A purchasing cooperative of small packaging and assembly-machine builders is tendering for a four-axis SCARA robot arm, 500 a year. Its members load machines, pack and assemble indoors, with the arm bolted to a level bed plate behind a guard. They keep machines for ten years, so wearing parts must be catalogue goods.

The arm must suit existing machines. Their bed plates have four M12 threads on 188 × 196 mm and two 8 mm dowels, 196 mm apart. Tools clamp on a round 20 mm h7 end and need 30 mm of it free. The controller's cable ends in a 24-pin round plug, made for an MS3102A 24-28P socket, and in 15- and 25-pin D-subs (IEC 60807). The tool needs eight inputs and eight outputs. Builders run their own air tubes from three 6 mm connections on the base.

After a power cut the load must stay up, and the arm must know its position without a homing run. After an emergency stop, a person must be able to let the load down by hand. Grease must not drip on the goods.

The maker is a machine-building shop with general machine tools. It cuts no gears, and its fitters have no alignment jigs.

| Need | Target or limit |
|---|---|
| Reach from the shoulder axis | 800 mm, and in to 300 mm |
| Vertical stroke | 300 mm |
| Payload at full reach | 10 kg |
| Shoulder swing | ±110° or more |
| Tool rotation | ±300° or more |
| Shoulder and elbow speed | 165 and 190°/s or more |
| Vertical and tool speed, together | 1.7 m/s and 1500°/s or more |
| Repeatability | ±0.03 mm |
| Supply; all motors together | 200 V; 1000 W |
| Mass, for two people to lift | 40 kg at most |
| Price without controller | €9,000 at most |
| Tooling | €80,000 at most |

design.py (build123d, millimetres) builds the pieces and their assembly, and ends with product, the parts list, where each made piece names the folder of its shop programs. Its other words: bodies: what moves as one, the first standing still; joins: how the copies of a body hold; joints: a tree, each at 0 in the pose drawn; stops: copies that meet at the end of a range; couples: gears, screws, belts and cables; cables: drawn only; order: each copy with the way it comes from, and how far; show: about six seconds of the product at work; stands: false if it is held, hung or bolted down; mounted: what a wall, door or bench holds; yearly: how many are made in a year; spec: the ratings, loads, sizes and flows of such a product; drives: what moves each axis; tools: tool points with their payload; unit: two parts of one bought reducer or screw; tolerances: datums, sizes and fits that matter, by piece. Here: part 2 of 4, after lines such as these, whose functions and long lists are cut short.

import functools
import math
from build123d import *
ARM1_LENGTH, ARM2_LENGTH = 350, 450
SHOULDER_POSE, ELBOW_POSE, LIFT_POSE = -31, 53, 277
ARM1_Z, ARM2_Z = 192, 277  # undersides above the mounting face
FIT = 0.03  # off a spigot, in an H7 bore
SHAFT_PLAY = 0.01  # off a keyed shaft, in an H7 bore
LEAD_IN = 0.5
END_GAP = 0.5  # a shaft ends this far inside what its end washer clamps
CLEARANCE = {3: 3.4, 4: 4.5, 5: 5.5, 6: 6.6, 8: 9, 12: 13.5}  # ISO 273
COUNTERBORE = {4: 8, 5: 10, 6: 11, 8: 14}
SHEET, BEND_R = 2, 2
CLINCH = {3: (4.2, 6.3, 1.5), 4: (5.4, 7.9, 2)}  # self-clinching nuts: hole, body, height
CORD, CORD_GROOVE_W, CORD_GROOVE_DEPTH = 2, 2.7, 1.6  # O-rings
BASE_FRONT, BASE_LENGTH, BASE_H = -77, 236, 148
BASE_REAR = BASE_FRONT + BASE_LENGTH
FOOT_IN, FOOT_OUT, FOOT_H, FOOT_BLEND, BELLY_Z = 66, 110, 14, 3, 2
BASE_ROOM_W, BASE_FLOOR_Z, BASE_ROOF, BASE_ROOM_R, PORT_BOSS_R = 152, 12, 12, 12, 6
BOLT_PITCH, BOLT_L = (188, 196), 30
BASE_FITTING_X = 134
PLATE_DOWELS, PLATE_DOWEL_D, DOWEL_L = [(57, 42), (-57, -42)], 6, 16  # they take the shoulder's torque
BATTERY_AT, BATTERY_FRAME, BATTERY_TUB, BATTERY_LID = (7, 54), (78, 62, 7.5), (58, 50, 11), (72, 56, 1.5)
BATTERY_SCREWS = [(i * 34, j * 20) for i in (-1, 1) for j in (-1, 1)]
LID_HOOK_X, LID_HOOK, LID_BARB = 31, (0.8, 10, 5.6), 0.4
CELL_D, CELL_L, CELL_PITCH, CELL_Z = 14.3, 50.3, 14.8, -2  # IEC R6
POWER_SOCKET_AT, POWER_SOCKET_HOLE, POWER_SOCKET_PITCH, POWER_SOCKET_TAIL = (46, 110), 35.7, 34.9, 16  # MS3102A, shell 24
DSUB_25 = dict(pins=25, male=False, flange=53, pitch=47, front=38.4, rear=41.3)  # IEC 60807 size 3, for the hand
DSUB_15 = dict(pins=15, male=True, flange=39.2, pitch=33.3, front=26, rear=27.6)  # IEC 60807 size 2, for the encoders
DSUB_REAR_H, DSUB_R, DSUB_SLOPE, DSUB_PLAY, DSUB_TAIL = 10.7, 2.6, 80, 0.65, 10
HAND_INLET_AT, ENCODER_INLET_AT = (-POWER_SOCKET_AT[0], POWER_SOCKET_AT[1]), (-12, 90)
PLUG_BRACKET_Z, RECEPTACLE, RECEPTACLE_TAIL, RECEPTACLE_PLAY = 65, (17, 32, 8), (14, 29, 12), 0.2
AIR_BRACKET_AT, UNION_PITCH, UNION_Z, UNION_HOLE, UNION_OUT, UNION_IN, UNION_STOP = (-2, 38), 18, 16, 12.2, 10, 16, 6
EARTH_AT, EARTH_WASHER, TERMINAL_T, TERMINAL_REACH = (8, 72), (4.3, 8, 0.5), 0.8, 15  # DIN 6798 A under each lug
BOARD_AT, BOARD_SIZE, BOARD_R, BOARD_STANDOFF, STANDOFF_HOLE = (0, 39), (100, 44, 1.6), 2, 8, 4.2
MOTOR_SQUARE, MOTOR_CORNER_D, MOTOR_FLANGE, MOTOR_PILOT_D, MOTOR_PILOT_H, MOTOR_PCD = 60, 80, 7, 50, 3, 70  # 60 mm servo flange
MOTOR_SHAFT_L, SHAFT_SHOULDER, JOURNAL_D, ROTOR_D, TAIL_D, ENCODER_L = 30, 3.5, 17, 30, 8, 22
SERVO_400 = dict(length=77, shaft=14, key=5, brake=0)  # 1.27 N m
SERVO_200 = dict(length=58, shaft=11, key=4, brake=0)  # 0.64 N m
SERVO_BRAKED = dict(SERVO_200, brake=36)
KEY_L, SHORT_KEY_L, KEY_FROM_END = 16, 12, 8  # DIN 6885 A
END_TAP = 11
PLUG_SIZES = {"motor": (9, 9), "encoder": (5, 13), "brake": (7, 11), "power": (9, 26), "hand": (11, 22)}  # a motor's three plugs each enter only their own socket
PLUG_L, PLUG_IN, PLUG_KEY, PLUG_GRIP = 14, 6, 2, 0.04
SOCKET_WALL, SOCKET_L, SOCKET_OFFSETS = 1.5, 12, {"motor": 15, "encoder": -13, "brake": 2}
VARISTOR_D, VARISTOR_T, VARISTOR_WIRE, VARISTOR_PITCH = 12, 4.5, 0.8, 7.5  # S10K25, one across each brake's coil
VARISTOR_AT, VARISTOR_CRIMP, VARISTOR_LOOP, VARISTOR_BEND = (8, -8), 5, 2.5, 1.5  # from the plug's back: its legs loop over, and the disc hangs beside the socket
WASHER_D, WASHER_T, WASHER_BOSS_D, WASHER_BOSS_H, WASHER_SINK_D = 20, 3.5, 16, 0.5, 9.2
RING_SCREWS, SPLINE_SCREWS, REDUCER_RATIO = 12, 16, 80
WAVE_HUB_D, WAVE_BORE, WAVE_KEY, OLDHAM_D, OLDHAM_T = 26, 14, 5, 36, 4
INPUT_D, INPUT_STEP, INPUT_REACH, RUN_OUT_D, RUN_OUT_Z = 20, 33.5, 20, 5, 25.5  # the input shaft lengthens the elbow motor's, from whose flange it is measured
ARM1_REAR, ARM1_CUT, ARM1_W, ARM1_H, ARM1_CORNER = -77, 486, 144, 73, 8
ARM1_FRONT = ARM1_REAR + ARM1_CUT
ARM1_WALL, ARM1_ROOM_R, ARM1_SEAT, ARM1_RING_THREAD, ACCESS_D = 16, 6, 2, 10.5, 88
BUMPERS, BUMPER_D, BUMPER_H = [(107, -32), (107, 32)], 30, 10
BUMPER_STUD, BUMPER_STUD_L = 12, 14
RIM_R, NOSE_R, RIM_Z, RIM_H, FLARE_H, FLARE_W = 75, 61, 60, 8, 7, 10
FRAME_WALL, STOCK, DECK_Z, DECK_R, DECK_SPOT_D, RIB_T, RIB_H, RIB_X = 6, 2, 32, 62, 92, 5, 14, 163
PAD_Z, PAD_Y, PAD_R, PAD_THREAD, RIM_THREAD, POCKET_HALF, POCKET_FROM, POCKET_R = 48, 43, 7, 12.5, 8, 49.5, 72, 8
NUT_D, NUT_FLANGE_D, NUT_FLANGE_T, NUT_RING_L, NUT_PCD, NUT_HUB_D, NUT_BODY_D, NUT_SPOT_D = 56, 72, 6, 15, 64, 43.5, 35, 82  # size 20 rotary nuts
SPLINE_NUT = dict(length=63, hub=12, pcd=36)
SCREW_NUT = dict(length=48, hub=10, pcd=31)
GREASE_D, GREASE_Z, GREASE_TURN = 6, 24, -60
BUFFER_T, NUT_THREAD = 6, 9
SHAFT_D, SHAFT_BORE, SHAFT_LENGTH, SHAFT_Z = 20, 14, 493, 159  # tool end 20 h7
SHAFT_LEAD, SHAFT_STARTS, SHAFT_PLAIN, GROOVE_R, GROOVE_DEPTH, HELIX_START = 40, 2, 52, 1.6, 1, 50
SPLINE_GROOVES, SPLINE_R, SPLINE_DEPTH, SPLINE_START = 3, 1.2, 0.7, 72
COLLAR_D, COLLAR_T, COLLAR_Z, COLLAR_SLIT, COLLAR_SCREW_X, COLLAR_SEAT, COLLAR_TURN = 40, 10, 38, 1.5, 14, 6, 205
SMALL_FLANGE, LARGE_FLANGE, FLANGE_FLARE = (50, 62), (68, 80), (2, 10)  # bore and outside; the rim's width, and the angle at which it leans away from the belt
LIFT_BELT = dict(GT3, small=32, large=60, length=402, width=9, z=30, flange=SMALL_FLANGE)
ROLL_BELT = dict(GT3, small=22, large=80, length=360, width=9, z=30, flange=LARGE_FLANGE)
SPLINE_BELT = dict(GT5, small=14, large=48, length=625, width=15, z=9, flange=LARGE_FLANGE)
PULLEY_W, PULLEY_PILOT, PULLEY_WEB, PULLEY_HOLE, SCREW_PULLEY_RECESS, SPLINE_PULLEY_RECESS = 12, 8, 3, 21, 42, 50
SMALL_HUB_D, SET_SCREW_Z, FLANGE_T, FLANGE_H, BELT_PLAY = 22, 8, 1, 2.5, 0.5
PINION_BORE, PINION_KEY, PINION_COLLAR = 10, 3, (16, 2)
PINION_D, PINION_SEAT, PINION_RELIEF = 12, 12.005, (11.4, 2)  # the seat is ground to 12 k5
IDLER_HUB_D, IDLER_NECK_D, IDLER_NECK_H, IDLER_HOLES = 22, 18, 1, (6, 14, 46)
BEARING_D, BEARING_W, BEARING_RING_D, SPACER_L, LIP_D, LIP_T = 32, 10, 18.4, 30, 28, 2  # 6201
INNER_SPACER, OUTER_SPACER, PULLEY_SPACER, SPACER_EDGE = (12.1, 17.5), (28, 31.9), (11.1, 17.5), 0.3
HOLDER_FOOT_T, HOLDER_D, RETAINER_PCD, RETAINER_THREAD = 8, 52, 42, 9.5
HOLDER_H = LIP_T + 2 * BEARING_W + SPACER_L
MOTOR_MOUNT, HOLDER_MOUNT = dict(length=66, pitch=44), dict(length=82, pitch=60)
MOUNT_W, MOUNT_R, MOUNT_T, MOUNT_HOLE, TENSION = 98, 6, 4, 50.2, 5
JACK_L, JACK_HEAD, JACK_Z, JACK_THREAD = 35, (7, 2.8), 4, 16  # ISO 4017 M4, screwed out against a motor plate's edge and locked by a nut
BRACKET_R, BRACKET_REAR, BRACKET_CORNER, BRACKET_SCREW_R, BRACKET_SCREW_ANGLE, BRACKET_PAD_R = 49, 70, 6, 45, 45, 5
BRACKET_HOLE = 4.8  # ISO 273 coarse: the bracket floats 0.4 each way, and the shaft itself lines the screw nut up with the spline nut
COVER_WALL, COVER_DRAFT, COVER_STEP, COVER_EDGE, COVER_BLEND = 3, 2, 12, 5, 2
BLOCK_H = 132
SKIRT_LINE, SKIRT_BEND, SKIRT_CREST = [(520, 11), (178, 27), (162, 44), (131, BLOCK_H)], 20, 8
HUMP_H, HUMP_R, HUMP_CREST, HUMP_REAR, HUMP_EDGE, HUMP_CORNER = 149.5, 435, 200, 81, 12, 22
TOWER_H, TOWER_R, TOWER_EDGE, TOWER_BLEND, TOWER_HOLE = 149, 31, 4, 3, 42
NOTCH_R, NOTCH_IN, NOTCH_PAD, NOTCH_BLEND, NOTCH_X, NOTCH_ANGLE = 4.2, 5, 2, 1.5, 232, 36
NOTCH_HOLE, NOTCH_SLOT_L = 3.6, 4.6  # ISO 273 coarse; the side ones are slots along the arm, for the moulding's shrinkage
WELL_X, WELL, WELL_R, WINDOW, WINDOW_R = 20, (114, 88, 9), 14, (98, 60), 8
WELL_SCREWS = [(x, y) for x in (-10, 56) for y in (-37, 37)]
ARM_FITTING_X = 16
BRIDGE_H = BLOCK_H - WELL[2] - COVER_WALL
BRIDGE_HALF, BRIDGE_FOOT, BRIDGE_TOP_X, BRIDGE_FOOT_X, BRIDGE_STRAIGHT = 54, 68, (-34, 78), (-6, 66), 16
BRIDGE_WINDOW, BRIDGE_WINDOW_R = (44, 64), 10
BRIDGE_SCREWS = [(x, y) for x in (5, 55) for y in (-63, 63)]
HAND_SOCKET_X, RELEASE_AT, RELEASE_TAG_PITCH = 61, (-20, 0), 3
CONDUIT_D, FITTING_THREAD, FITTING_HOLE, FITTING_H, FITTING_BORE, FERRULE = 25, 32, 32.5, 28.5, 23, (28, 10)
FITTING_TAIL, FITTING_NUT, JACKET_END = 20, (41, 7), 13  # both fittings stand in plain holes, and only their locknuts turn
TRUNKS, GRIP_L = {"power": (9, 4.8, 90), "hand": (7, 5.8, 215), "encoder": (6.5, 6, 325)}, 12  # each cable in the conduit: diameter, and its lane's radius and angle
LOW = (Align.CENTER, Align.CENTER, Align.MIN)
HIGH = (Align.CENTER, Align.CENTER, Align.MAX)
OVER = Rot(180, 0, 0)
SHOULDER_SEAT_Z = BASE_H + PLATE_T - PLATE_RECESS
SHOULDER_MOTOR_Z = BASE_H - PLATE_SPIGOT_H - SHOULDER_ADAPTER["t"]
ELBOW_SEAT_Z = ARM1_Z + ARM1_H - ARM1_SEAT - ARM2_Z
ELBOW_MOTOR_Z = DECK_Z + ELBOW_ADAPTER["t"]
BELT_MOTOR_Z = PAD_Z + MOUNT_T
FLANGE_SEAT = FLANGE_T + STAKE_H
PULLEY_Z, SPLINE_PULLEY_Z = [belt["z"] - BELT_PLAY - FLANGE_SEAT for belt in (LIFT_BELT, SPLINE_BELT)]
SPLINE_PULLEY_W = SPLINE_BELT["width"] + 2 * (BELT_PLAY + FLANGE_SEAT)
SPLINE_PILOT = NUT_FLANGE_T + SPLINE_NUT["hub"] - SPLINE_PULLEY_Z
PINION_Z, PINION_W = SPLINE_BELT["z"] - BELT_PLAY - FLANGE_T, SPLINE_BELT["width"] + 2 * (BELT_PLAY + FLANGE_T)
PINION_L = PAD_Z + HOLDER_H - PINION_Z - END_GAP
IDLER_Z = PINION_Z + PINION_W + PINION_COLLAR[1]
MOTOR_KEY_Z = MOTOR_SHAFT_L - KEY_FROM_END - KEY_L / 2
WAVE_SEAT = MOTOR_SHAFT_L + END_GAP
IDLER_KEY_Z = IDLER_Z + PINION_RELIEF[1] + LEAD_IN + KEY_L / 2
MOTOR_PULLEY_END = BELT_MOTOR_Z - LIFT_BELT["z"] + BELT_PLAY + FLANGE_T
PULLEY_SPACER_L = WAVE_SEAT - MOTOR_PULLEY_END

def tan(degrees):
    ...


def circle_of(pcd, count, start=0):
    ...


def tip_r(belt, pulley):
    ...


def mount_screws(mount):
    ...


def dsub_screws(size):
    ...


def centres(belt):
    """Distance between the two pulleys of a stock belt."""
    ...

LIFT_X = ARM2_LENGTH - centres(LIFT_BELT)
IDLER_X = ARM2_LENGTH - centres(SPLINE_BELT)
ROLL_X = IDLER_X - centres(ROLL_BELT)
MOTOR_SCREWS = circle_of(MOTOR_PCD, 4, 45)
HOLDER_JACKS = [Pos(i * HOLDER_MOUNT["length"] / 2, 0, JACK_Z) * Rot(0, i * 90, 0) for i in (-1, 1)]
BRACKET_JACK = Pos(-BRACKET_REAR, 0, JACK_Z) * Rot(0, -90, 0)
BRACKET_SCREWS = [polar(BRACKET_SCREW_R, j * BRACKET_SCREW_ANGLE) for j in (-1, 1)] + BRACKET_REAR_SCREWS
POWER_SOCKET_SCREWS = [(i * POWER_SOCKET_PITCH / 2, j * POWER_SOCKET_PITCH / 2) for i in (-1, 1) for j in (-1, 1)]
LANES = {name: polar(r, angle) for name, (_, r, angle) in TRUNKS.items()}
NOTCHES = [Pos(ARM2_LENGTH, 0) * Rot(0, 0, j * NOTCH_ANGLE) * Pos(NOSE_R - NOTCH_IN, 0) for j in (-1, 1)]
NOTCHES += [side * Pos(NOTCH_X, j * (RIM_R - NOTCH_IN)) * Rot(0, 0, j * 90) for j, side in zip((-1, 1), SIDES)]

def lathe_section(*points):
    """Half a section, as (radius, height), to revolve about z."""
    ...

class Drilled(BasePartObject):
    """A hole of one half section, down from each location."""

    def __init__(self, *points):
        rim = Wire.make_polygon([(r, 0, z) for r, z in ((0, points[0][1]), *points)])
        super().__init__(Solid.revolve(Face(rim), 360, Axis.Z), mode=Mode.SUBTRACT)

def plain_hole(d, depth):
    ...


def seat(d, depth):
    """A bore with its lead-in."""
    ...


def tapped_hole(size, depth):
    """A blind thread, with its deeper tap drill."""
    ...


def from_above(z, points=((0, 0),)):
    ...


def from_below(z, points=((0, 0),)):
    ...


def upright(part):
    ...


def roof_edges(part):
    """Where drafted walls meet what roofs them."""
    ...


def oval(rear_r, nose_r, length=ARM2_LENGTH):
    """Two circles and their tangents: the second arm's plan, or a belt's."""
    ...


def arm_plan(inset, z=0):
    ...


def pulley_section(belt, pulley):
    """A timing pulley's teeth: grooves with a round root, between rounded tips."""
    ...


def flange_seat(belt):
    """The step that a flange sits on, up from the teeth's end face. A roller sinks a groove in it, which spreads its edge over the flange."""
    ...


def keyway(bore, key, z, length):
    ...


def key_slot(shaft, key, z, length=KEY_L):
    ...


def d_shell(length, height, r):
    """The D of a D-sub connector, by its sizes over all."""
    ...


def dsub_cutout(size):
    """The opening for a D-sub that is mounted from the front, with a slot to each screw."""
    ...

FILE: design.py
def skirt(inset):
    """The cover's full-width band, which rises into the block over the elbow."""
    with BuildSketch(Plane.XZ) as side:
        with BuildLine():
            Polyline((-2 * RIM_R, -RIM_H), (SKIRT_LINE[0][0], -RIM_H), *SKIRT_LINE, (-2 * RIM_R, BLOCK_H), close=True)
        make_face()
        if inset:
            offset(amount=-inset, kind=Kind.INTERSECTION)
        corner = lambda k: side.vertices().sort_by_distance((*SKIRT_LINE[k], 0))[0]
        fillet([corner(1), corner(2)], SKIRT_BEND + inset)
        fillet(corner(3), SKIRT_CREST - inset)
    with BuildPart() as band:
        extrude(arm_plan(inset), HUMP_H)
        draft(upright(band), Plane.XY, COVER_DRAFT)
        extrude(side.sketch, 2 * RIM_R, both=True, mode=Mode.INTERSECT)
        fillet(roof_edges(band), COVER_EDGE - inset)
    return band.part


def hump(inset):
    """The narrower body that arches up from the nose."""
    with BuildSketch() as plan:
        add(arm_plan(COVER_STEP + inset))
        with Locations((HUMP_REAR + inset, 0)):
            Rectangle(ARM2_LENGTH, 2 * RIM_R, align=(Align.MIN, Align.CENTER), mode=Mode.INTERSECT)
        fillet(plan.vertices().group_by(Axis.X)[0], HUMP_CORNER - inset)
    with BuildSketch(Plane.XZ) as side:
        with BuildLine():
            arch = CenterArc((HUMP_CREST, HUMP_H - HUMP_R), HUMP_R - inset, 45, 45)
            Polyline(arch @ 1, (0, HUMP_H - inset), (0, -RIM_H), ((arch @ 0).X, -RIM_H), arch @ 0)
        make_face()
    with BuildPart() as body:
        extrude(plan.sketch, HUMP_H + RIM_H)
        draft(upright(body), Plane.XY, COVER_DRAFT)
        extrude(side.sketch, 2 * RIM_R, both=True, mode=Mode.INTERSECT)
        fillet(roof_edges(body), HUMP_EDGE - inset)
    return body.part


def tower(inset):
    with BuildPart() as cone:
        with Locations(Pos(ARM2_LENGTH, 0) * Rot(0, 0, 180)):
            Cone(TOWER_R - inset + TOWER_H * tan(COVER_DRAFT), TOWER_R - inset + inset * tan(COVER_DRAFT), TOWER_H - inset, align=LOW)
        fillet(cone.edges().sort_by(Axis.Z)[-1], TOWER_EDGE - inset)
    return cone.part


@functools.cache
def cover_body(inset):
    """The cover as one solid; inset by its wall, the room inside."""
    with BuildPart() as body:
        add(hump(inset))
        add(tower(inset))
        fillet([e for e in body.edges(Select.NEW) if e.center().Z > 1], TOWER_BLEND + inset * 2 / 3)
        add(skirt(inset))
        if not inset:
            fillet([e for e in body.edges(Select.NEW) if e.center().Z > 1], COVER_BLEND)
        with BuildSketch(Plane.XY.offset(BLOCK_H - WELL[2] - inset)):
            with Locations((WELL_X, 0)):
                RectangleRounded(WELL[0] + 2 * inset, WELL[1] + 2 * inset, WELL_R + inset)
        extrude(amount=WELL[2], taper=-COVER_DRAFT, mode=Mode.SUBTRACT)
        with BuildSketch(Plane.XY.offset(0 if inset else NOTCH_PAD)):
            with Locations(*NOTCHES), Locations((NOTCH_IN, 0)):
                SlotCenterToCenter(2 * NOTCH_IN, 2 * NOTCH_R + inset * 4 / 3)
        extrude(amount=SKIRT_LINE[1][1] - inset, taper=-COVER_DRAFT / 2, mode=Mode.SUBTRACT)
        if not inset:
            fillet([e for e in body.edges(Select.NEW) if e.center().Z > NOTCH_PAD + 1], NOTCH_BLEND)
    return body.part


def cover_openings():
    with BuildPart() as openings:
        with Locations((ARM2_LENGTH, 0, TOWER_H)):
            Cylinder(TOWER_HOLE / 2, COVER_WALL, align=HIGH)
        with BuildSketch(Plane.XY.offset(BRIDGE_H)):
            with Locations((WELL_X, 0)):
                RectangleRounded(*WINDOW, WINDOW_R)
            with Locations(*WELL_SCREWS):
                Circle(CLEARANCE[4] / 2)
        extrude(amount=COVER_WALL)
        with BuildSketch():
            with Locations(*NOTCHES[:2]):
                Circle(NOTCH_HOLE / 2)
            with Locations(*NOTCHES[2:]):
                SlotOverall(NOTCH_SLOT_L, NOTCH_HOLE, rotation=90)
        extrude(amount=NOTCH_PAD)
    return openings.part


def make_cover():
    with BuildPart() as cover:
        add(cover_body(0))
        add(cover_body(COVER_WALL), mode=Mode.SUBTRACT)
        add(cover_openings(), mode=Mode.SUBTRACT)
    return cover.part


def make_bridge():
    inner = BRIDGE_HALF - SHEET
    with BuildSketch(Plane.YZ) as section:
        with BuildLine():
            Polyline((0, BRIDGE_H), (BRIDGE_HALF, BRIDGE_H), (BRIDGE_HALF, SHEET), (BRIDGE_FOOT, SHEET), (BRIDGE_FOOT, 0), (inner, 0), (inner, BRIDGE_H - SHEET), (0, BRIDGE_H - SHEET), close=True)
        make_face()
        corner = lambda y, z: section.vertices().sort_by_distance((y, z, 0))[0]
        fillet([corner(BRIDGE_HALF, BRIDGE_H), corner(inner, 0)], BEND_R + SHEET)
        fillet([corner(BRIDGE_HALF, SHEET), corner(inner, BRIDGE_H - SHEET)], BEND_R)
        mirror(about=Plane.YZ)
    with BuildSketch(Plane.XZ) as side:
        edge = lambda k: [(BRIDGE_FOOT_X[k], 0), (BRIDGE_FOOT_X[k], BRIDGE_STRAIGHT), (BRIDGE_TOP_X[k], BRIDGE_H - BRIDGE_STRAIGHT), (BRIDGE_TOP_X[k], BRIDGE_H)]
        Polygon(*edge(1), *edge(0)[::-1], align=None)
        with Locations((sum(BRIDGE_FOOT_X) / 2, BRIDGE_H / 2)):
            RectangleRounded(*BRIDGE_WINDOW, BRIDGE_WINDOW_R, mode=Mode.SUBTRACT)
    with BuildPart() as bridge:
        extrude(section.sketch, BRIDGE_TOP_X[1], both=True)
        extrude(side.sketch, BRIDGE_FOOT, both=True, mode=Mode.INTERSECT)
        with from_above(SHEET, BRIDGE_SCREWS):
            plain_hole(CLEARANCE[4], SHEET)
        with BuildSketch(Plane.XY.offset(BRIDGE_H)):
            with Locations((ARM_FITTING_X, 0)):
                Circle(FITTING_HOLE / 2)
            with Locations(RELEASE_AT):
                Circle(UNION_HOLE / 2)
            with Locations(*WELL_SCREWS):
                Circle(CLINCH[4][0] / 2)
            with Locations(Pos(HAND_SOCKET_X, 0) * Rot(0, 0, 90)):
                add(dsub_cutout(DSUB_25))
        extrude(amount=-SHEET, mode=Mode.SUBTRACT)
    return bridge.part


# ---------------------------------------------------------------- joints 3 and 4
def mount_outline(mount):
    """The slotted foot that a motor or the intermediate shaft slides on, to tension its belt."""
    with BuildSketch() as outline:
        RectangleRounded(mount["length"], MOUNT_W, MOUNT_R)
        with Locations(*mount_screws(mount)):
            SlotCenterToCenter(TENSION, CLEARANCE[5], mode=Mode.SUBTRACT)
    return outline.sketch


def make_motor_plate():
    with BuildPart() as plate:
        extrude(mount_outline(MOTOR_MOUNT), MOUNT_T)
        with from_above(MOUNT_T):
            plain_hole(MOUNT_HOLE, MOUNT_T)
        with from_above(MOUNT_T, MOTOR_SCREWS):
            plain_hole(4, MOUNT_T)
    return plate.part


def make_bearing_holder():
    with BuildPart() as holder:
        extrude(mount_outline(HOLDER_MOUNT), HOLDER_FOOT_T)
        Cylinder(HOLDER_D / 2, HOLDER_H, align=LOW)
        with from_above(HOLDER_H):
            seat(BEARING_D, HOLDER_H - LIP_T)
            plain_hole(LIP_D, HOLDER_H)
        with from_above(HOLDER_H, circle_of(RETAINER_PCD, 3)):
            tapped_hole(4, RETAINER_THREAD)
        with Locations(*HOLDER_JACKS):
            tapped_hole(4, JACK_THREAD)
    return holder.part


def make_bearing_retainer():
    with BuildPart() as retainer:
        with BuildSketch():
            Circle(HOLDER_D / 2)
            Circle(LIP_D / 2, mode=Mode.SUBTRACT)
            with Locations(*circle_of(RETAINER_PCD, 3)):
                Circle(CLEARANCE[4] / 2, mode=Mode.SUBTRACT)
        extrude(amount=SHEET)
    return retainer.part


def spacer(bore, outside, length=SPACER_L):
    with BuildPart() as sleeve:
        Cylinder(outside / 2, length, align=LOW)
        chamfer(sleeve.edges().filter_by(GeomType.CIRCLE), SPACER_EDGE)
        with from_above(length):
            plain_hole(bore, length)
    return sleeve.part


def make_inner_spacer():
    return spacer(*INNER_SPACER)


def make_outer_spacer():
    return spacer(*OUTER_SPACER)


def make_pulley_spacer():
    """Through it, the end washer and its screw clamp a motor's pulley against the shaft's shoulder."""
    return spacer(*PULLEY_SPACER, PULLEY_SPACER_L)


def make_pinion_shaft():
    end, collar, neck, r, c = (PINION_BORE - SHAFT_PLAY) / 2, PINION_COLLAR[0] / 2, PINION_RELIEF[0] / 2, PINION_SEAT / 2, LEAD_IN
    step = IDLER_Z - PINION_Z
    with BuildPart() as shaft:
        revolve(lathe_section((0, END_GAP), (end - c, END_GAP), (end, END_GAP + c), (end, PINION_W), (collar, PINION_W), (collar, step), (neck, step), (neck, step + PINION_RELIEF[1]),
                              (r, step + PINION_RELIEF[1]), (r, PINION_L - c), (r - c, PINION_L), (0, PINION_L)))
        extrude(key_slot(PINION_BORE, PINION_KEY, PINION_W / 2, SHORT_KEY_L), PINION_KEY, mode=Mode.SUBTRACT)
        extrude(key_slot(PINION_D, 4, IDLER_KEY_Z - PINION_Z), 4, mode=Mode.SUBTRACT)
        with Locations(Pos(0, 0, END_GAP) * OVER, Pos(0, 0, PINION_L)):
            tapped_hole(4, END_TAP)
    return shaft.part


def make_idler_pulley():
    low, top = PULLEY_Z - IDLER_Z, PAD_Z + LIP_T - IDLER_Z
    hub, neck = IDLER_HUB_D / 2, IDLER_NECK_D / 2
    count, hole, pcd = IDLER_HOLES
    with BuildPart() as pulley:
        revolve(lathe_section((0, 0), (hub, 0), (hub, top - IDLER_NECK_H), (neck, top - IDLER_NECK_H), (neck, top), (0, top)))
        extrude(Pos(0, 0, low + FLANGE_SEAT) * pulley_section(ROLL_BELT, "large"), PULLEY_W - FLANGE_SEAT, dir=(0, 0, 1))
        with from_below(low + FLANGE_SEAT):
            add(flange_seat(ROLL_BELT))
        with from_below(0):
            seat(PINION_D, top)
        with from_above(low + PULLEY_W, circle_of(pcd, count)):
            plain_hole(hole, PULLEY_W)
        keyway(PINION_D, 4, 0, top)
    return pulley.part


def nut_pulley(belt, width, pilot, pcd, recess, both):
    """A pulley that fits over a rotary nut's hub; its pilot opens toward z = 0. It takes a flange at its back, or at both ends."""
    low, high = FLANGE_SEAT * both, width - FLANGE_SEAT
    with BuildPart() as pulley:
        extrude(Pos(0, 0, low) * pulley_section(belt, "large"), high - low, dir=(0, 0, 1))
        with Locations(Pos(0, 0, high), *[Pos(0, 0, low) * OVER] * both):
            add(flange_seat(belt))
        with from_below(0):
            seat(NUT_HUB_D, pilot)
            plain_hole(PULLEY_HOLE, width)
        with from_above(width, circle_of(pcd, 4, 45)):
            plain_hole(CLEARANCE[5], width - pilot)
        with from_above(width):
            plain_hole(recess, width - pilot - PULLEY_WEB)
    return pulley.part


def make_spline_pulley():
    return nut_pulley(SPLINE_BELT, SPLINE_PULLEY_W, SPLINE_PILOT, SPLINE_NUT["pcd"], SPLINE_PULLEY_RECESS, both=True)


def make_screw_pulley():
    return nut_pulley(LIFT_BELT, PULLEY_W, PULLEY_PILOT, SCREW_NUT["pcd"], SCREW_PULLEY_RECESS, both=False)


def bracket_outline():
    with BuildSketch() as outline:
        Rectangle(BRACKET_REAR, 2 * BRACKET_R, align=(Align.MAX, Align.CENTER))
        fillet(outline.vertices().group_by(Axis.X)[0], BRACKET_CORNER)
        Circle(BRACKET_R)
    return outline.sketch


def make_nut_bracket():
    with BuildPart() as bracket:
        extrude(bracket_outline(), NUT_RING_L)
        with from_below(0):
            seat(NUT_D, NUT_RING_L)
        with from_below(0, BRACKET_SCREWS):
            plain_hole(BRACKET_HOLE, NUT_RING_L)
        with from_below(0, circle_of(NUT_PCD, 6)):
            plain_hole(CLEARANCE[4], NUT_RING_L)
        with Locations(BRACKET_JACK):
            tapped_hole(4, JACK_THREAD)
    return bracket.part


def make_collar():
    r, bore, c = COLLAR_D / 2, SHAFT_D / 2, LEAD_IN
    with BuildPart() as collar:
        revolve(lathe_section((bore + c, 0), (r - c, 0), (r, c), (r, COLLAR_T - c), (r - c, COLLAR_T), (bore + c, COLLAR_T), (bore, COLLAR_T - c), (bore, c)))
        with Locations(COLLAR_SCREW):
            plain_hole(CLEARANCE[4], COLLAR_SEAT)
            plain_hole(4, r)
            with Locations(OVER):
                plain_hole(COUNTERBORE[4], r)
                Box(r, COUNTERBORE[4], r, align=(Align.MIN, Align.CENTER, Align.MAX), mode=Mode.SUBTRACT)
        Box(r, COLLAR_SLIT, COLLAR_T, align=(Align.MIN, Align.CENTER, Align.MIN), mode=Mode.SUBTRACT)
    return collar.part


def make_threaded_collar():
    """The same collar, with its bore tapped for the shaft's upper end."""
    return make_collar()


# ---------------------------------------------------------------- bought: fasteners
CAP_HEAD = {3: (5.5, 2.5), 4: (7, 3), 5: (8.5, 4), 6: (10, 5), 8: (13, 6), 12: (18, 10)}  # ISO 4762: head, key
BUTTON_HEAD = {4: (7.6, 2.2, 2.5), 5: (9.5, 2.75, 3)}  # ISO 7380: head, height, key
CAPTIVE_T = 1  # ISO 10673 washer
PAN_HEAD = {3: (5.6, 2.4), 4: (8, 3.1)}  # ISO 7045: head, height


def hexagon(across, z):
    with BuildSketch(Plane.XY.offset(z)) as flats:
        RegularPolygon(across / 2, 6, major_radius=False)
    return flats.sketch


def shank(d, length):
    tip = min(0.12 * d, 0.6)
    return (0, -length), (d / 2 - tip, -length), (d / 2, tip - length)


@functools.cache
def cap_screw(d, length):
    head, key = CAP_HEAD[d]
    with BuildPart() as screw:
        revolve(lathe_section(*shank(d, length), (d / 2, 0), (head / 2, 0), (head / 2, 0.9 * d), (head / 2 - 0.1 * d, d), (0, d)))
        extrude(hexagon(key, d), -0.55 * d, mode=Mode.SUBTRACT)
    return screw.part


def washer_screw(d, length):
    """A cap screw with its captive washer, which stands on z = 0."""
    with BuildPart() as screw:
        Cylinder(d, CAPTIVE_T, align=LOW)
        with Locations((0, 0, CAPTIVE_T)):
            add(cap_screw(d, length))
    return screw.part


@functools.cache
def button_screw(d, length):
    head, height, key = BUTTON_HEAD[d]
    with BuildPart() as screw:
        revolve(lathe_section(*shank(d, length), (d / 2, 0), (head / 2, 0), (head / 2, 0.15 * height), (0.45 * head, 0.4 * height), (0.21 * head, height), (0, height)))
        extrude(hexagon(key, height), -0.6 * height, mode=Mode.SUBTRACT)
    return screw.part


@functools.cache
def pan_screw(d, length):
    head, height = PAN_HEAD[d]
    with BuildPart() as screw:
        revolve(lathe_section(*shank(d, length), (d / 2, 0), (head / 2, 0), (head / 2, height), (0, height)))
        fillet(screw.edges().sort_by(Axis.Z)[-1], 0.55 * height)
        with BuildSketch(Plane.XY.offset(height)):
            Rectangle(0.9 * d, 0.2 * d)
            Rectangle(0.2 * d, 0.9 * d)
        extrude(amount=-0.6 * height, mode=Mode.SUBTRACT)
    return screw.part


@functools.cache
def countersunk_screw(d, length):
    with BuildPart() as screw:
        revolve(lathe_section(*shank(d, length), (d / 2, -0.62 * d), (1.12 * d, 0), (0, 0)))
        extrude(hexagon(0.625 * d, 0), -0.44 * d, mode=Mode.SUBTRACT)
    return screw.part


def jack_screw():
    """ISO 4017 M4; z = 0 is under its head."""
    with BuildPart() as screw:
        revolve(lathe_section(*shank(4, JACK_L), (2, 0), (0, 0)))
        extrude(hexagon(JACK_HEAD[0], 0), JACK_HEAD[1])
    return screw.part


def set_screw(d, length):
    with BuildPart() as screw:
        revolve(lathe_section(*shank(d, length), (d / 2, 0), (0, 0)))
        extrude(hexagon(d / 2, 0), -d / 2, mode=Mode.SUBTRACT)
    return screw.part


def ring(bore, outside, height):
    with BuildPart() as part:
        Cylinder(outside / 2, height, align=LOW)
        Cylinder(bore / 2, height, align=LOW, mode=Mode.SUBTRACT)
    return part.part


def nut(d, across, height):
    with BuildPart() as part:
        extrude(hexagon(across, 0), height)
        Cylinder(d / 2, height, align=LOW, mode=Mode.SUBTRACT)
    return part.part


def clinch_nut(d):
    hole, body, height = CLINCH[d]
    with BuildPart() as part:
        revolve(lathe_section((d / 2, -0.9), (hole / 2, -0.9), (hole / 2, 0), (body / 2, 0), (body / 2, height), (d / 2, height)))
    return part.part


def lock_nut():
    """ISO 10511 M3."""
    with BuildPart() as part:
        add(nut(3, 5.5, 2.4))
        with Locations((0, 0, 2.4)):
            add(ring(3, 5.2, 1.6))
        chamfer(part.edges().group_by(Axis.Z)[-1].sort_by(SortBy.LENGTH)[-1], 0.4)
    return part.part


def jack_post():
    with BuildPart() as post:
        extrude(hexagon(4.75, 0), 5)
        revolve(lathe_section(*shank(3, 8), (1.5, 0), (0, 0)))
        with from_above(5):
            plain_hole(2.85, 4)
    return post.part


def dowel(d):
    with BuildPart() as pin:
        Cylinder(d / 2, DOWEL_L, align=LOW)
        chamfer(pin.edges().filter_by(GeomType.CIRCLE), d / 10)
    return pin.part


def parallel_key(shaft, key, length=KEY_L):
    """Drawn in its slot, about the shaft's axis."""
    with BuildPart() as part:
        extrude(key_slot(shaft, key, 0, length), key)
    return part.part


def o_ring(bore):
    with BuildPart() as part:
        Torus((bore + CORD) / 2, CORD / 2)
    return part.part


def bumper():  # its steel core and its urethane tyre are drawn as one
    with BuildPart() as part:
        revolve(lathe_section(*shank(BUMPER_STUD, BUMPER_STUD_L), (BUMPER_STUD / 2, 0), (BUMPER_D / 2, 0), (BUMPER_D / 2, BUMPER_H), (0, BUMPER_H)))
        fillet(part.edges().sort_by(Axis.Z)[-1], 1)
        extrude(hexagon(6, BUMPER_H), -5, mode=Mode.SUBTRACT)
    return part.part


def drain_plug():
    r, wall = CLEARANCE[5] / 2 - 0.1, FRAME_WALL + 0.1
    with BuildPart() as part:
        revolve(lathe_section((0, 1), (r + 1.5, 1), (r + 1.5, 0), (r, 0), (r, -wall), (r + 0.4, -wall - 0.3), (r - 0.4, -wall - 1.8), (0, -wall - 1.8)))
    return part.part


def access_plug():
    r, wall = ACCESS_D / 2 - 0.1, ARM1_WALL + 0.1
    with BuildPart() as part:
        revolve(lathe_section((0, 1), (r + 2, 1), (r + 2, 0), (r, 0), (r, -wall), (r + 0.6, -wall - 0.3), (r - 0.6, -wall - 3), (r - 1.2, -wall - 3), (r - 1.2, -0.5), (0, -0.5)))
    return part.part


# ---------------------------------------------------------------- bought: servos
def plug_outline(kind, z, grip=0):
    """A plug's section, with the cut corner that keys it."""
    wide, long = PLUG_SIZES[kind]
    with BuildSketch(Plane.XY.offset(z)) as outline:
        Rectangle(wide + grip, long)
        chamfer(outline.vertices().sort_by_distance((wide, long, 0))[0], PLUG_KEY)
    return outline.sketch


def keyed_plug(kind):
    with BuildPart() as plug:
        extrude(plug_outline(kind, -PLUG_IN, PLUG_GRIP), PLUG_L)
        if kind == "brake":
            with from_above(PLUG_L - PLUG_IN, [(0, j * VARISTOR_PITCH / 2) for j in (-1, 1)]):
                plain_hole(VARISTOR_WIRE, VARISTOR_CRIMP)
    return plug.part


def varistor():
    """Drawn on the back of its brake's plug. Each leg is crimped into one of the two contacts, together with the lead's core; their sleeves are left off."""
    x, z = VARISTOR_AT
    with BuildPart() as part:
        with Locations((x, 0, z)):
            Cylinder(VARISTOR_D / 2, VARISTOR_T, rotation=(0, 90, 0))
        fillet(part.edges().filter_by(GeomType.CIRCLE), VARISTOR_T / 4)
        for y in (-VARISTOR_PITCH / 2, VARISTOR_PITCH / 2):
            with BuildLine():
                FilletPolyline((0, y, -VARISTOR_CRIMP), (0, y, VARISTOR_LOOP), (x, y, VARISTOR_LOOP), (x, y, z), radius=VARISTOR_BEND)
            with BuildSketch(Plane.XY.offset(-VARISTOR_CRIMP)):
                with Locations((0, y)):
                    Circle(VARISTOR_WIRE / 2)
            sweep()
    return part.part


def socket_mouth(servo, kind):
    """Where a servo's motor, encoder or brake plug enters; z points out."""
    side, y = (MOTOR_SQUARE + PLUG_SIZES[kind][0]) / 2 + SOCKET_WALL - 0.5, SOCKET_OFFSETS[kind]
    return {"motor": Pos(side, y, -MOTOR_SQUARE / 2) * OVER,
            "encoder": Pos((MOTOR_SQUARE + SOCKET_L) / 2, y, -servo["length"] - servo["brake"] - ENCODER_L / 2) * Rot(0, 90, 0),
            "brake": Pos(side, y, -servo["length"] - servo["brake"] / 2) * OVER}[kind]


def add_socket(servo, kind):
    mouth = socket_mouth(servo, kind)
    with Locations(mouth):
        Box(*[size + 2 * SOCKET_WALL for size in PLUG_SIZES[kind]], SOCKET_L, align=HIGH)
    extrude(mouth * plug_outline(kind, -PLUG_IN), PLUG_IN, mode=Mode.SUBTRACT)


def motor_section(z, relief=True):
    with BuildSketch(Plane.XY.offset(z)) as section:
        Rectangle(MOTOR_SQUARE, MOTOR_SQUARE)
        Circle(MOTOR_CORNER_D / 2, mode=Mode.INTERSECT)
        if relief:
            with PolarLocations(MOTOR_PCD / 2 + 4, 4, 45):
                Circle(8.5, mode=Mode.SUBTRACT)
    return section.sketch


def servo_stator(servo):
    length = servo["length"]
    with BuildPart() as case:
        extrude(motor_section(-MOTOR_FLANGE, relief=False), MOTOR_FLANGE)
        extrude(motor_section(-length), length - MOTOR_FLANGE)
        Cylinder((MOTOR_PILOT_D - FIT) / 2, MOTOR_PILOT_H, align=LOW)
        with from_above(0, MOTOR_SCREWS):
            plain_hole(CLEARANCE[4], MOTOR_FLANGE)
        journal, gap = JOURNAL_D / 2 + 0.02, ROTOR_D / 2 + 0.5
        Drilled((journal, MOTOR_PILOT_H), (journal, -11.9), (gap, -11.9), (gap, 9.9 - length), (journal, 9.9 - length), (journal, -length), (0, -length))
        add_socket(servo, "motor")
    return case.part


def servo_rotor(servo):
    r, journal, drum, length = (servo["shaft"] - SHAFT_PLAY) / 2, JOURNAL_D / 2, ROTOR_D / 2, servo["length"]
    tail = -length - servo["brake"] - ENCODER_L / 2
    with BuildPart() as rotor:
        revolve(lathe_section((0, tail), (TAIL_D / 2, tail), (TAIL_D / 2, 1 - length), (journal, 1 - length), (journal, 10 - length), (drum, 10 - length), (drum, -12), (journal, -12),
                              (journal, SHAFT_SHOULDER), (r, SHAFT_SHOULDER), (r, MOTOR_SHAFT_L - LEAD_IN), (r - LEAD_IN, MOTOR_SHAFT_L), (0, MOTOR_SHAFT_L)))
        extrude(key_slot(servo["shaft"], servo["key"], MOTOR_KEY_Z), servo["key"], mode=Mode.SUBTRACT)
        with from_above(MOTOR_SHAFT_L):
            tapped_hole(4, END_TAP)
    return rotor.part


def servo_encoder(servo):
    top = -servo["length"] - servo["brake"]
    with BuildPart() as cap:
        extrude(motor_section(top - ENCODER_L), ENCODER_L)
        with from_above(top):
            plain_hole(TAIL_D + 0.2, ENCODER_L - 8)
        add_socket(servo, "encoder")
    return cap.part


def servo_brake(servo):
    with BuildPart() as brake:
        extrude(motor_section(-servo["length"] - servo["brake"]), servo["brake"])
        with from_above(-servo["length"]):
            plain_hole(TAIL_D + 0.2, servo["brake"])
        add_socket(servo, "brake")
    return brake.part


def flanged_teeth(belt, z):
    """A belt's small pulley, from its first flange at z."""
    width = belt["width"] + 2 * BELT_PLAY
    extrude(Pos(0, 0, z + FLANGE_T) * pulley_section(belt, "small"), width, dir=(0, 0, 1))
    with Locations((0, 0, z), (0, 0, z + FLANGE_T + width)):
        Cylinder(tip_r(belt, "small") + FLANGE_H, FLANGE_T, align=LOW)


def motor_pulley(belt):
    """Drawn on its motor's shaft, with its hub against the shoulder."""
    hub, low = SMALL_HUB_D / 2, MOTOR_PULLEY_END - belt["width"] - 2 * (BELT_PLAY + FLANGE_T)
    with BuildPart() as pulley:
        revolve(lathe_section((0, SHAFT_SHOULDER), (hub, SHAFT_SHOULDER), (hub, low), (0, low)))
        flanged_teeth(belt, low)
        with from_below(0):
            plain_hole(SERVO_200["shaft"], MOTOR_SHAFT_L)
        keyway(SERVO_200["shaft"], SERVO_200["key"], 0, MOTOR_SHAFT_L)
        with Locations(Pos(0, hub, SET_SCREW_Z) * Rot(-90, 0, 0)):
            plain_hole(4, hub)
    return pulley.part


def pinion():
    with BuildPart() as pulley:
        flanged_teeth(SPLINE_BELT, 0)
        with from_above(PINION_W):
            seat(PINION_BORE, PINION_W)
        keyway(PINION_BORE, PINION_KEY, 0, PINION_W)
    return pulley.part

def pulley_flange(bore, outside):
    """Pressed from sheet, and sold with the pulley bar; z = 0 is the face toward the belt."""
    width, angle = FLANGE_FLARE
    r, bend, lean = outside / 2, outside / 2 - width, width * tan(angle)
    with BuildPart() as flange:
        revolve(lathe_section((bore / 2, 0), (bend, 0), (r, lean), (r, lean + FLANGE_T), (bend, FLANGE_T), (bore / 2, FLANGE_T)))
    return flange.part


def timing_belt(belt):  # its teeth are left off
    small, large = tip_r(belt, "small"), tip_r(belt, "large")
    with BuildPart() as band:
        extrude(oval(small + belt["back"], large + belt["back"], centres(belt)), belt["width"])
        extrude(oval(small, large, centres(belt)), belt["width"], mode=Mode.SUBTRACT)
    return band.part


# ---------------------------------------------------------------- bought: strain-wave units; z = 0 is the circular spline's face
def seal_bores(size):
    """O-rings in the circular spline's face and in the flexspline's flange."""
    return size["cup"] + 3, size["neck"] + 4


def face_groove(bore, z):
    with Locations((0, 0, z)):
        add(ring(bore, bore + 2 * CORD_GROOVE_W, CORD_GROOVE_DEPTH), mode=Mode.SUBTRACT)


def race(size, play):
    """The crossed rollers' track between the bearing's rings, from below."""
    r, middle = size["neck"] / 2 + 1.5 + play, (size["ring"] + size["h"] - size["flange"]) / 2
    return (r, middle - 3), (r + 3, middle), (r, middle + 3)


def circular_spline(size):
    bore, r = size["cup"] / 2 + 0.1, (size["neck"] - FIT) / 2
    with BuildPart() as spline:
        revolve(lathe_section((bore, 0), (r - LEAD_IN, 0), (r, LEAD_IN), (r, size["teeth"]), (bore, size["teeth"])))
        with from_below(0, circle_of(size["neck_pcd"], SPLINE_SCREWS)):
            plain_hole(size["screw"], size["teeth"])
        face_groove(seal_bores(size)[0], 0)
    return spline.part


def roller_inner_ring(size):
    bore, track, top = size["cup"] / 2 + 1, race(size, 0), size["h"] - size["flange"] - 1
    with BuildPart() as inner:
        revolve(lathe_section((bore, size["teeth"]), (size["neck"] / 2, size["teeth"]), (size["neck"] / 2, size["ring"] + 1), (track[0][0], size["ring"] + 1), *track, (track[0][0], top), (bore, top)))
    return inner.part


def roller_outer_ring(size):
    track, r, top = race(size, 0.03), (size["d"] - FIT) / 2, size["h"] - size["flange"]
    with BuildPart() as outer:
        revolve(lathe_section((track[0][0], size["ring"]), (r - LEAD_IN, size["ring"]), (r, size["ring"] + LEAD_IN), (r, top), (track[0][0], top), *track[::-1]))
        with from_above(top, circle_of(size["pcd"], RING_SCREWS)):
            plain_hole(CLEARANCE[size["screw"]], top)
    return outer.part


def flexspline(size):
    cup, r, h, hub = size["cup"] / 2, (size["d"] - FIT) / 2, size["h"], size["neck"] / 2 + 0.5
    with BuildPart() as hat:
        revolve(lathe_section((cup - 1, 1), (cup, 1), (cup, h - 2), (hub, h - 2), (hub, h - size["flange"]), (r, h - size["flange"]), (r, h - LEAD_IN), (r - LEAD_IN, h),
                              (hub, h), (hub, h - 1), (cup - 1, h - 1)))
        with from_above(h, circle_of(size["pcd"], RING_SCREWS)):
            plain_hole(CLEARANCE[size["screw"]], size["flange"])
        face_groove(seal_bores(size)[1], h - CORD_GROOVE_DEPTH)
    return hat.part


def wave_generator(size, start, low, end):  # hub, slider, cam and ball bearing are drawn as one
    """Drawn on its motor's axis: the hub runs from start to end, and the cam begins at low. The Oldham slider between them lets the cam centre itself in the flexspline."""
    r, hub, slider, bore, high = size["cup"] / 2 - 1.05, WAVE_HUB_D / 2, OLDHAM_D / 2, WAVE_BORE / 2, low + size["teeth"] - 2
    with BuildPart() as cam:
        revolve(lathe_section((bore + LEAD_IN, start), (hub, start), (hub, low - OLDHAM_T), (slider, low - OLDHAM_T), (slider, low), (r - 8, low), (r - 8, low + 2), (r - 2, low + 2), (r - 2, low),
                              (r - LEAD_IN, low), (r, low + LEAD_IN), (r, high - LEAD_IN), (r - LEAD_IN, high), (r - 2, high), (r - 2, high - 2), (r - 8, high - 2), (r - 8, high),
                              (WASHER_D / 2 + 0.5, high), (WASHER_D / 2 + 0.5, end), (bore, end), (bore, start + LEAD_IN)))
        keyway(WAVE_BORE, WAVE_KEY, 0, end)
    return cam.part


# ---------------------------------------------------------------- bought: ball screw spline; a nut's z = 0 is its flange's seat
def ball_rows(play):
    """Two angular-contact rows, from the flange's side."""
    r = NUT_HUB_D / 2 + play
    return [(r + lift, z + dz) for z in (0, 9) for lift, dz in ((0, -2), (2, 0), (0, 2))]


def nut_outer_ring():
    rows, r = ball_rows(0.02), (NUT_D - FIT) / 2
    with BuildPart() as outer:
        revolve(lathe_section((rows[0][0], -NUT_FLANGE_T), (NUT_FLANGE_D / 2, -NUT_FLANGE_T), (NUT_FLANGE_D / 2, 0), (r, 0), (r, NUT_RING_L - LEAD_IN), (r - LEAD_IN, NUT_RING_L),
                              (rows[0][0], NUT_RING_L), *rows[::-1]))
        with from_above(0, circle_of(NUT_PCD, 6)):
            plain_hole(4, NUT_FLANGE_T)
    return outer.part


def spline_tracks(r):
    with BuildSketch() as tracks:
        with PolarLocations(SHAFT_D / 2 + SPLINE_R - SPLINE_DEPTH, SPLINE_GROOVES, SPLINE_START):
            Circle(r)
    return tracks.sketch


def rotary_nut(size, splined):
    rows, bore, face = ball_rows(-FIT / 2), SHAFT_D / 2 + 0.03, -NUT_FLANGE_T - size["hub"]
    hub, end = rows[0][0], face + size["length"]
    with BuildPart() as body:
        revolve(lathe_section((bore, face), (hub - LEAD_IN, face), (hub, face + LEAD_IN), *rows, (hub, NUT_RING_L), (NUT_BODY_D / 2, NUT_RING_L),
                              (NUT_BODY_D / 2, end - LEAD_IN), (NUT_BODY_D / 2 - LEAD_IN, end), (bore, end)))
        if splined:
            extrude(Pos(0, 0, face + 5) * spline_tracks(SPLINE_R - 0.02).mirror(Plane.XZ), size["length"] - 10, dir=(0, 0, 1))
            with Locations(Rot(0, 0, GREASE_TURN) * Pos(NUT_BODY_D / 2, 0, GREASE_Z) * Rot(0, 90, 0)):
                plain_hole(GREASE_D, 3)
        with from_below(face, circle_of(size["pcd"], 4, 45)):
            plain_hole(5, NUT_THREAD)
    return body.part


def screw_spline_shaft():
    r, centre = SHAFT_D / 2, SHAFT_D / 2 + GROOVE_R - GROOVE_DEPTH
    with BuildPart() as groove:
        with BuildLine():
            Helix(SHAFT_LEAD, SHAFT_LEAD, centre)
        with BuildSketch(Plane.XZ):
            with Locations((centre, 0)):
                Ellipse(GROOVE_R, GROOVE_R * math.hypot(1, SHAFT_LEAD / (math.tau * centre)))
        sweep(is_frenet=True)
    turns = int((SHAFT_LENGTH - SHAFT_PLAIN) / SHAFT_LEAD)
    with BuildPart() as shaft:
        revolve(lathe_section((SHAFT_BORE / 2, 0), (r - 1, 0), (r, 1), (r, SHAFT_LENGTH - LEAD_IN), (r - LEAD_IN, SHAFT_LENGTH), (SHAFT_BORE / 2, SHAFT_LENGTH)))
        extrude(spline_tracks(SPLINE_R), SHAFT_LENGTH, mode=Mode.SUBTRACT)
        for start in range(SHAFT_STARTS):
            with Locations(*[Pos(0, 0, SHAFT_PLAIN - GROOVE_R - 1 + k * SHAFT_LEAD) * Rot(0, 0, HELIX_START + start * 360 / SHAFT_STARTS) for k in range(turns)]):
                add(groove.part, mode=Mode.SUBTRACT, clean=False)
    return shaft.part


# ---------------------------------------------------------------- bought: electrics and air
def conduit_fitting():
    thread, bore, mouth = FITTING_THREAD / 2, FITTING_BORE / 2, CONDUIT_D / 2 + 0.2
    with BuildPart() as fitting:
        revolve(lathe_section((bore, -FITTING_TAIL), (thread, -FITTING_TAIL), (thread, 0), (24.5, 0), (24.5, 7), (23.3, 7), (23.3, 20), (21.5, 23), (21, FITTING_H), (mouth, FITTING_H), (mouth, 8), (bore, 8)))
        fillet(fitting.edges().group_by(Axis.Z)[-1].sort_by(SortBy.LENGTH)[-1], 3.5)
        for across, z, height in ((44, 0, 7), (42.5, 7, 16)):
            with BuildSketch(Plane.XY.offset(z)):
                Circle(FITTING_THREAD)
                RegularPolygon(across / 2, 6, major_radius=False, mode=Mode.SUBTRACT)
            extrude(amount=height, mode=Mode.SUBTRACT)
    return fitting.part


def cord_grip():
    """The fitting's rubber insert, which grips each trunk's jacket and closes the bore."""
    with BuildPart() as insert:
        Cylinder(FITTING_BORE / 2, GRIP_L)
        for name, (d, _, _) in TRUNKS.items():
            with from_above(GRIP_L / 2, [LANES[name]]):
                plain_hole(d, GRIP_L)
    return insert.part


def air_union():
    with BuildPart() as union:
        revolve(lathe_section((3.05, -UNION_IN), (5, -UNION_IN), (5, 2 - UNION_IN), (6, 2 - UNION_IN), (6, 0), (5.5, 0), (5.5, UNION_OUT), (3.05, UNION_OUT), (3.05, 1), (2, 1), (2, -UNION_STOP), (3.05, -UNION_STOP)))
        with BuildSketch():
            RegularPolygon(7, 6, major_radius=False)
            Circle(5, mode=Mode.SUBTRACT)
        extrude(amount=5)
    return union.part


def push_button():
    with BuildPart() as button:
        revolve(lathe_section((0, -12), (6, -12), (6, 0), (7, 0), (7, 3), (4, 3), (4, 6), (0, 6)))
        with from_above(-12, [(0, k * RELEASE_TAG_PITCH) for k in (-1, 0, 1)]):
            Box(2.8, 0.5, 4, align=HIGH)
    return button.part


def dsub_socket(size):
    row = size["pins"] // 2
    contacts = [(2.77 * (k - (row - short) / 2), 2.84 * (short - 0.5)) for short in (0, 1) for k in range(row + 1 - short)]
    with BuildPart() as socket:
        with BuildSketch():
            RectangleRounded(size["flange"], 12.5, 2)
            with Locations(*dsub_screws(size)):
                Circle(3.2 / 2, mode=Mode.SUBTRACT)
        extrude(amount=1)
        extrude(d_shell(size["front"], 9 if size["male"] else 8, DSUB_R), 7)
        extrude(d_shell(size["rear"], DSUB_REAR_H, DSUB_R), -DSUB_TAIL)
        if size["male"]:
            extrude(Pos(0, 0, 1) * d_shell(size["front"] - 0.8, 8.2, DSUB_R), 6, mode=Mode.SUBTRACT)
            with from_above(1, contacts):
                Cylinder(0.5, 5, align=LOW)
        else:
            with from_above(7, contacts):
                plain_hole(1.1, 4)
    return socket.part


def power_socket():
    rows = (4, 5, 6, 5, 4)
    with BuildPart() as socket:
        with BuildSketch():
            RectangleRounded(44.5, 44.5, 4)
            with Locations(*POWER_SOCKET_SCREWS):
                Circle(3.7 / 2, mode=Mode.SUBTRACT)
        extrude(amount=3)
        Cylinder(19, 19, align=LOW)
        Cylinder(POWER_SOCKET_HOLE / 2 - 0.4, POWER_SOCKET_TAIL, align=HIGH)
        with from_above(19):
            plain_hole(33, 13)
        with from_above(6, [(5 * (k - (count - 1) / 2), 4.5 * (row - 2)) for row, count in enumerate(rows) for k in range(count)]):
            Cylinder(0.8, 8, align=LOW)
        with Locations((0, 16, 6)):
            Box(2, 2, 13, align=LOW)
    return socket.part


def receptacle(kind):
    """It stands on its bracket at z = 0, and snaps in behind it with a barbed arm at each end."""
    (wide, long, deep), catch = RECEPTACLE_TAIL, -SHEET - 0.1
    with BuildSketch(Plane.YZ) as slits:
        with Locations((long / 2 - 1.4, 0)):
            Rectangle(1.2, deep - 2, align=(Align.CENTER, Align.MAX))
        with Locations((long / 2, 0)):
            Rectangle(1, 0.5, align=(Align.MAX, Align.MAX))
        mirror(about=Plane.YZ)
    with BuildSketch(Plane.YZ) as barbs:
        Polygon((long / 2, catch), (long / 2, catch - 3), (long / 2 + 0.6, catch - 0.3), (long / 2 + 0.6, catch), align=None)
        mirror(about=Plane.YZ)
    with BuildPart() as housing:
        Box(*RECEPTACLE, align=LOW)
        Box(*RECEPTACLE_TAIL, align=HIGH)
        extrude(slits.sketch, wide / 2, both=True, mode=Mode.SUBTRACT)
        extrude(barbs.sketch, wide / 4, both=True)
        extrude(plug_outline(kind, RECEPTACLE[2] - PLUG_IN), PLUG_IN, mode=Mode.SUBTRACT)
    return housing.part


def earth_lug():
    with BuildPart() as lug:
        with BuildSketch():
            Circle(4)
            Rectangle(12, 4, align=(Align.MAX, Align.CENTER))
            Circle(4.3 / 2, mode=Mode.SUBTRACT)
        extrude(amount=TERMINAL_T)
        with Locations((3 - TERMINAL_REACH, 0, 0)):
            Box(6, 4, 4, align=LOW)
    return lug.part


def lid_hooks(play=0, behind=0, top=BATTERY_FRAME[2] - BATTERY_LID[2]):
    """The lid's two barbed legs, seen from the side; with play, their pockets in the case."""
    inner, outer, tip = LID_HOOK_X - LID_HOOK[0] - behind, LID_HOOK_X + play, top - LID_HOOK[2]
    with BuildSketch(Plane.XZ) as hooks:
        Polygon((inner, top), (inner, tip - play), (outer, tip - play), (outer + LID_BARB, tip + 0.9), (outer + LID_BARB, tip + 1.1), (outer, tip + 1.2 + play), (outer, top), align=None)
        mirror(about=Plane.YZ)
    return hooks.sketch


def battery_case():
    with BuildPart() as case:
        with BuildSketch():
            RectangleRounded(*BATTERY_FRAME[:2], 2)
        extrude(amount=BATTERY_FRAME[2])
        fillet(case.edges().group_by(Axis.Z)[-1], 1)
        with BuildSketch():
            RectangleRounded(*BATTERY_TUB[:2], 1)
        extrude(amount=-BATTERY_TUB[2])
        with from_above(BATTERY_FRAME[2]):
            Box(*BATTERY_LID, align=HIGH, mode=Mode.SUBTRACT)
        with from_above(CELL_Z):
            Box(CELL_L + 0.3, 3 * CELL_PITCH, BATTERY_FRAME[2] - CELL_Z, align=LOW, mode=Mode.SUBTRACT)
        with from_above(CELL_Z, [(0, k * CELL_PITCH) for k in (-1, 0, 1)]):
            Cylinder(CELL_PITCH / 2 - 0.1, CELL_L + 0.3, rotation=(0, 90, 0), mode=Mode.SUBTRACT)
        with from_below(0, BATTERY_SCREWS):
            plain_hole(3, 5.2)
        extrude(lid_hooks(0.1, 1), LID_HOOK[1] / 2 + 0.2, both=True, mode=Mode.SUBTRACT)
    return case.part


def battery_lid():
    with BuildPart() as lid:
        with from_above(BATTERY_FRAME[2]):
            Box(*BATTERY_LID, align=HIGH)
        with from_above(BATTERY_FRAME[2], [(-BATTERY_LID[0] / 2, 0)]):
            Box(16, 13, 0.7, align=HIGH, mode=Mode.SUBTRACT)
        extrude(lid_hooks(), LID_HOOK[1] / 2, both=True)
    return lid.part


def cell():
    with BuildPart() as part:
        revolve(lathe_section((0, 0), (CELL_D / 2, 0), (CELL_D / 2, 49.1), (2.55, 49.1), (2.55, CELL_L), (0, CELL_L)))
    return part.part


# ---------------------------------------------------------------- places
FRONT_FACE = Plane((BASE_FRONT, 0, 0), (0, -1, 0), (-1, 0, 0)).location
REAR_FACE = Plane((BASE_REAR, 0, 0), (0, 1, 0), (1, 0, 0)).location
ARM1_ENDS = [Plane((x, 0, ARM1_H / 2), (0, way, 0), (way, 0, 0)).location for x, way in ((ARM1_REAR, -1), (ARM1_FRONT, 1))]
COLLAR_SCREW = Pos(COLLAR_SCREW_X, -COLLAR_SEAT, COLLAR_T / 2) * Rot(90, 0, 0)
FLOOR = Pos(0, 0, BOLT_L - FOOT_H)  # the mounting face; the bolts reach down to z = 0 in the user's bed plate
ARM1 = FLOOR * Rot(0, 0, 180 + SHOULDER_POSE) * Pos(0, 0, ARM1_Z)
ARM2 = ARM1 * Pos(ARM1_LENGTH, 0, ARM2_Z - ARM1_Z) * Rot(0, 0, ELBOW_POSE)
RIM = ARM2 * Pos(0, 0, RIM_Z)
NOSE = ARM2 * Pos(ARM2_LENGTH, 0, 0)
IDLER = ARM2 * Pos(IDLER_X, 0, 0)
SHAFT = NOSE * Pos(0, 0, SHAFT_Z - ARM2_Z)
COLLARS = [SHAFT * Pos(0, 0, z) * Rot(0, 0, COLLAR_TURN) for z in (COLLAR_Z, SHAFT_LENGTH - COLLAR_T)]
SHOULDER_FIXED, SHOULDER_OUTPUT = FLOOR * Pos(0, 0, SHOULDER_SEAT_Z), ARM1 * Pos(0, 0, SHOULDER_SEAT_Z - ARM1_Z) * Rot(0, 0, 15)
ELBOW_FIXED, ELBOW_OUTPUT = ARM1 * Pos(ARM1_LENGTH, 0, ARM1_H - ARM1_SEAT), ARM2 * Pos(0, 0, ELBOW_SEAT_Z) * Rot(0, 0, 15)
SHOULDER_MOTOR, ELBOW_MOTOR = FLOOR * Pos(0, 0, SHOULDER_MOTOR_Z), ARM2 * Pos(0, 0, ELBOW_MOTOR_Z) * OVER
LIFT_MOTOR, ROLL_MOTOR = [ARM2 * Pos(x, 0, BELT_MOTOR_Z) * Rot(0, 180, 0) for x in (LIFT_X, ROLL_X)]
MOTORS = {"shoulder": (SHOULDER_MOTOR, SERVO_400), "elbow": (ELBOW_MOTOR, SERVO_200), "lift": (LIFT_MOTOR, SERVO_BRAKED), "roll": (ROLL_MOTOR, SERVO_BRAKED)}
PLUGS = {kind: {joint: place * socket_mouth(servo, kind) for joint, (place, servo) in MOTORS.items() if kind != "brake" or servo["brake"]} for kind in SOCKET_OFFSETS}
WASHERS = [SHOULDER_MOTOR * Pos(0, 0, WAVE_SEAT), ELBOW_MOTOR * Pos(0, 0, WAVE_SEAT + INPUT_REACH), IDLER * Pos(0, 0, PINION_Z) * OVER, IDLER * Pos(0, 0, PAD_Z + HOLDER_H),
           LIFT_MOTOR * Pos(0, 0, WAVE_SEAT), ROLL_MOTOR * Pos(0, 0, WAVE_SEAT)]
END_SCREWS = [place * Pos(0, 0, WASHER_T - 0.12) for place in WASHERS]
# the belts are tensioned from the nose back, each mount being locked before the next is pushed off it: lift motor, holder, roll motor
JACKS = [ARM2 * Pos(x + i * (MOTOR_MOUNT["length"] / 2 + JACK_HEAD[1]), 0, PAD_Z + JACK_Z) * Rot(0, -i * 90, 0) * Rot(0, 0, 90) for x, i in ((LIFT_X, 1), (LIFT_X, -1), (ROLL_X, 1))]
JACK_NUTS = [frame * Pos(0, 0, PAD_Z) * mouth * Rot(0, 0, 90) for frame, mouth in ((NOSE, BRACKET_JACK), (IDLER, HOLDER_JACKS[1]), (IDLER, HOLDER_JACKS[0]))]
BEARINGS = [IDLER * Pos(0, 0, PAD_Z + LIP_T + z) for z in (0, BEARING_W + SPACER_L)]
SPLINE_PULLEY = NOSE * Pos(0, 0, SPLINE_PULLEY_Z)
SCREW_PULLEY = NOSE * Pos(0, 0, PULLEY_Z + PULLEY_W) * OVER
LARGE_FLANGES = [SPLINE_PULLEY * Pos(0, 0, FLANGE_SEAT) * OVER, SPLINE_PULLEY * Pos(0, 0, SPLINE_PULLEY_W - FLANGE_SEAT), IDLER * Pos(0, 0, PULLEY_Z + FLANGE_SEAT) * OVER]
FRONT_SKIN, REAR_SKIN, BRIDGE_TOP = FLOOR * FRONT_FACE * Pos(0, 0, SHEET), FLOOR * REAR_FACE * Pos(0, 0, SHEET), RIM * Pos(0, 0, BRIDGE_H)
BATTERY = FRONT_SKIN * Pos(*BATTERY_AT)
BOARD = REAR_SKIN * Pos(*BOARD_AT, -BOARD_STANDOFF) * Rot(0, 180, 0)
FITTINGS = [FLOOR * Pos(BASE_FITTING_X, 0, BASE_H) * Rot(0, 0, 15), BRIDGE_TOP * Pos(ARM_FITTING_X, 0)]
FITTING_NUTS = [FLOOR * Pos(BASE_FITTING_X, 0, BASE_H - BASE_ROOF) * Rot(0, 0, 30) * OVER, FITTINGS[1] * Pos(0, 0, -SHEET) * OVER]
CONDUIT_ENDS = [(place * Pos(0, 0, FITTING_H)).position for place in FITTINGS]
HEADING = Rot(0, 0, math.degrees(math.atan2(CONDUIT_ENDS[1].Y, CONDUIT_ENDS[1].X - BASE_FITTING_X)))
SPAN = FLOOR * Pos(BASE_FITTING_X, 0) * HEADING
GRIPS = [Pos(FITTINGS[0].position), Pos(FITTINGS[1].position) * HEADING * Rot(0, 180, 0) * HEADING.inverse()]  # the arch turns the bundle over
HAND_SOCKETS, ENCODER_SOCKET = [REAR_SKIN * Pos(*HAND_INLET_AT), BRIDGE_TOP * Pos(HAND_SOCKET_X, 0) * Rot(0, 0, 90)], REAR_SKIN * Pos(*ENCODER_INLET_AT)
JACK_POSTS = [place * Pos(*at) * Rot(0, 0, 90) for place, size in ((ENCODER_SOCKET, DSUB_15), *[(socket, DSUB_25) for socket in HAND_SOCKETS]) for at in dsub_screws(size)]
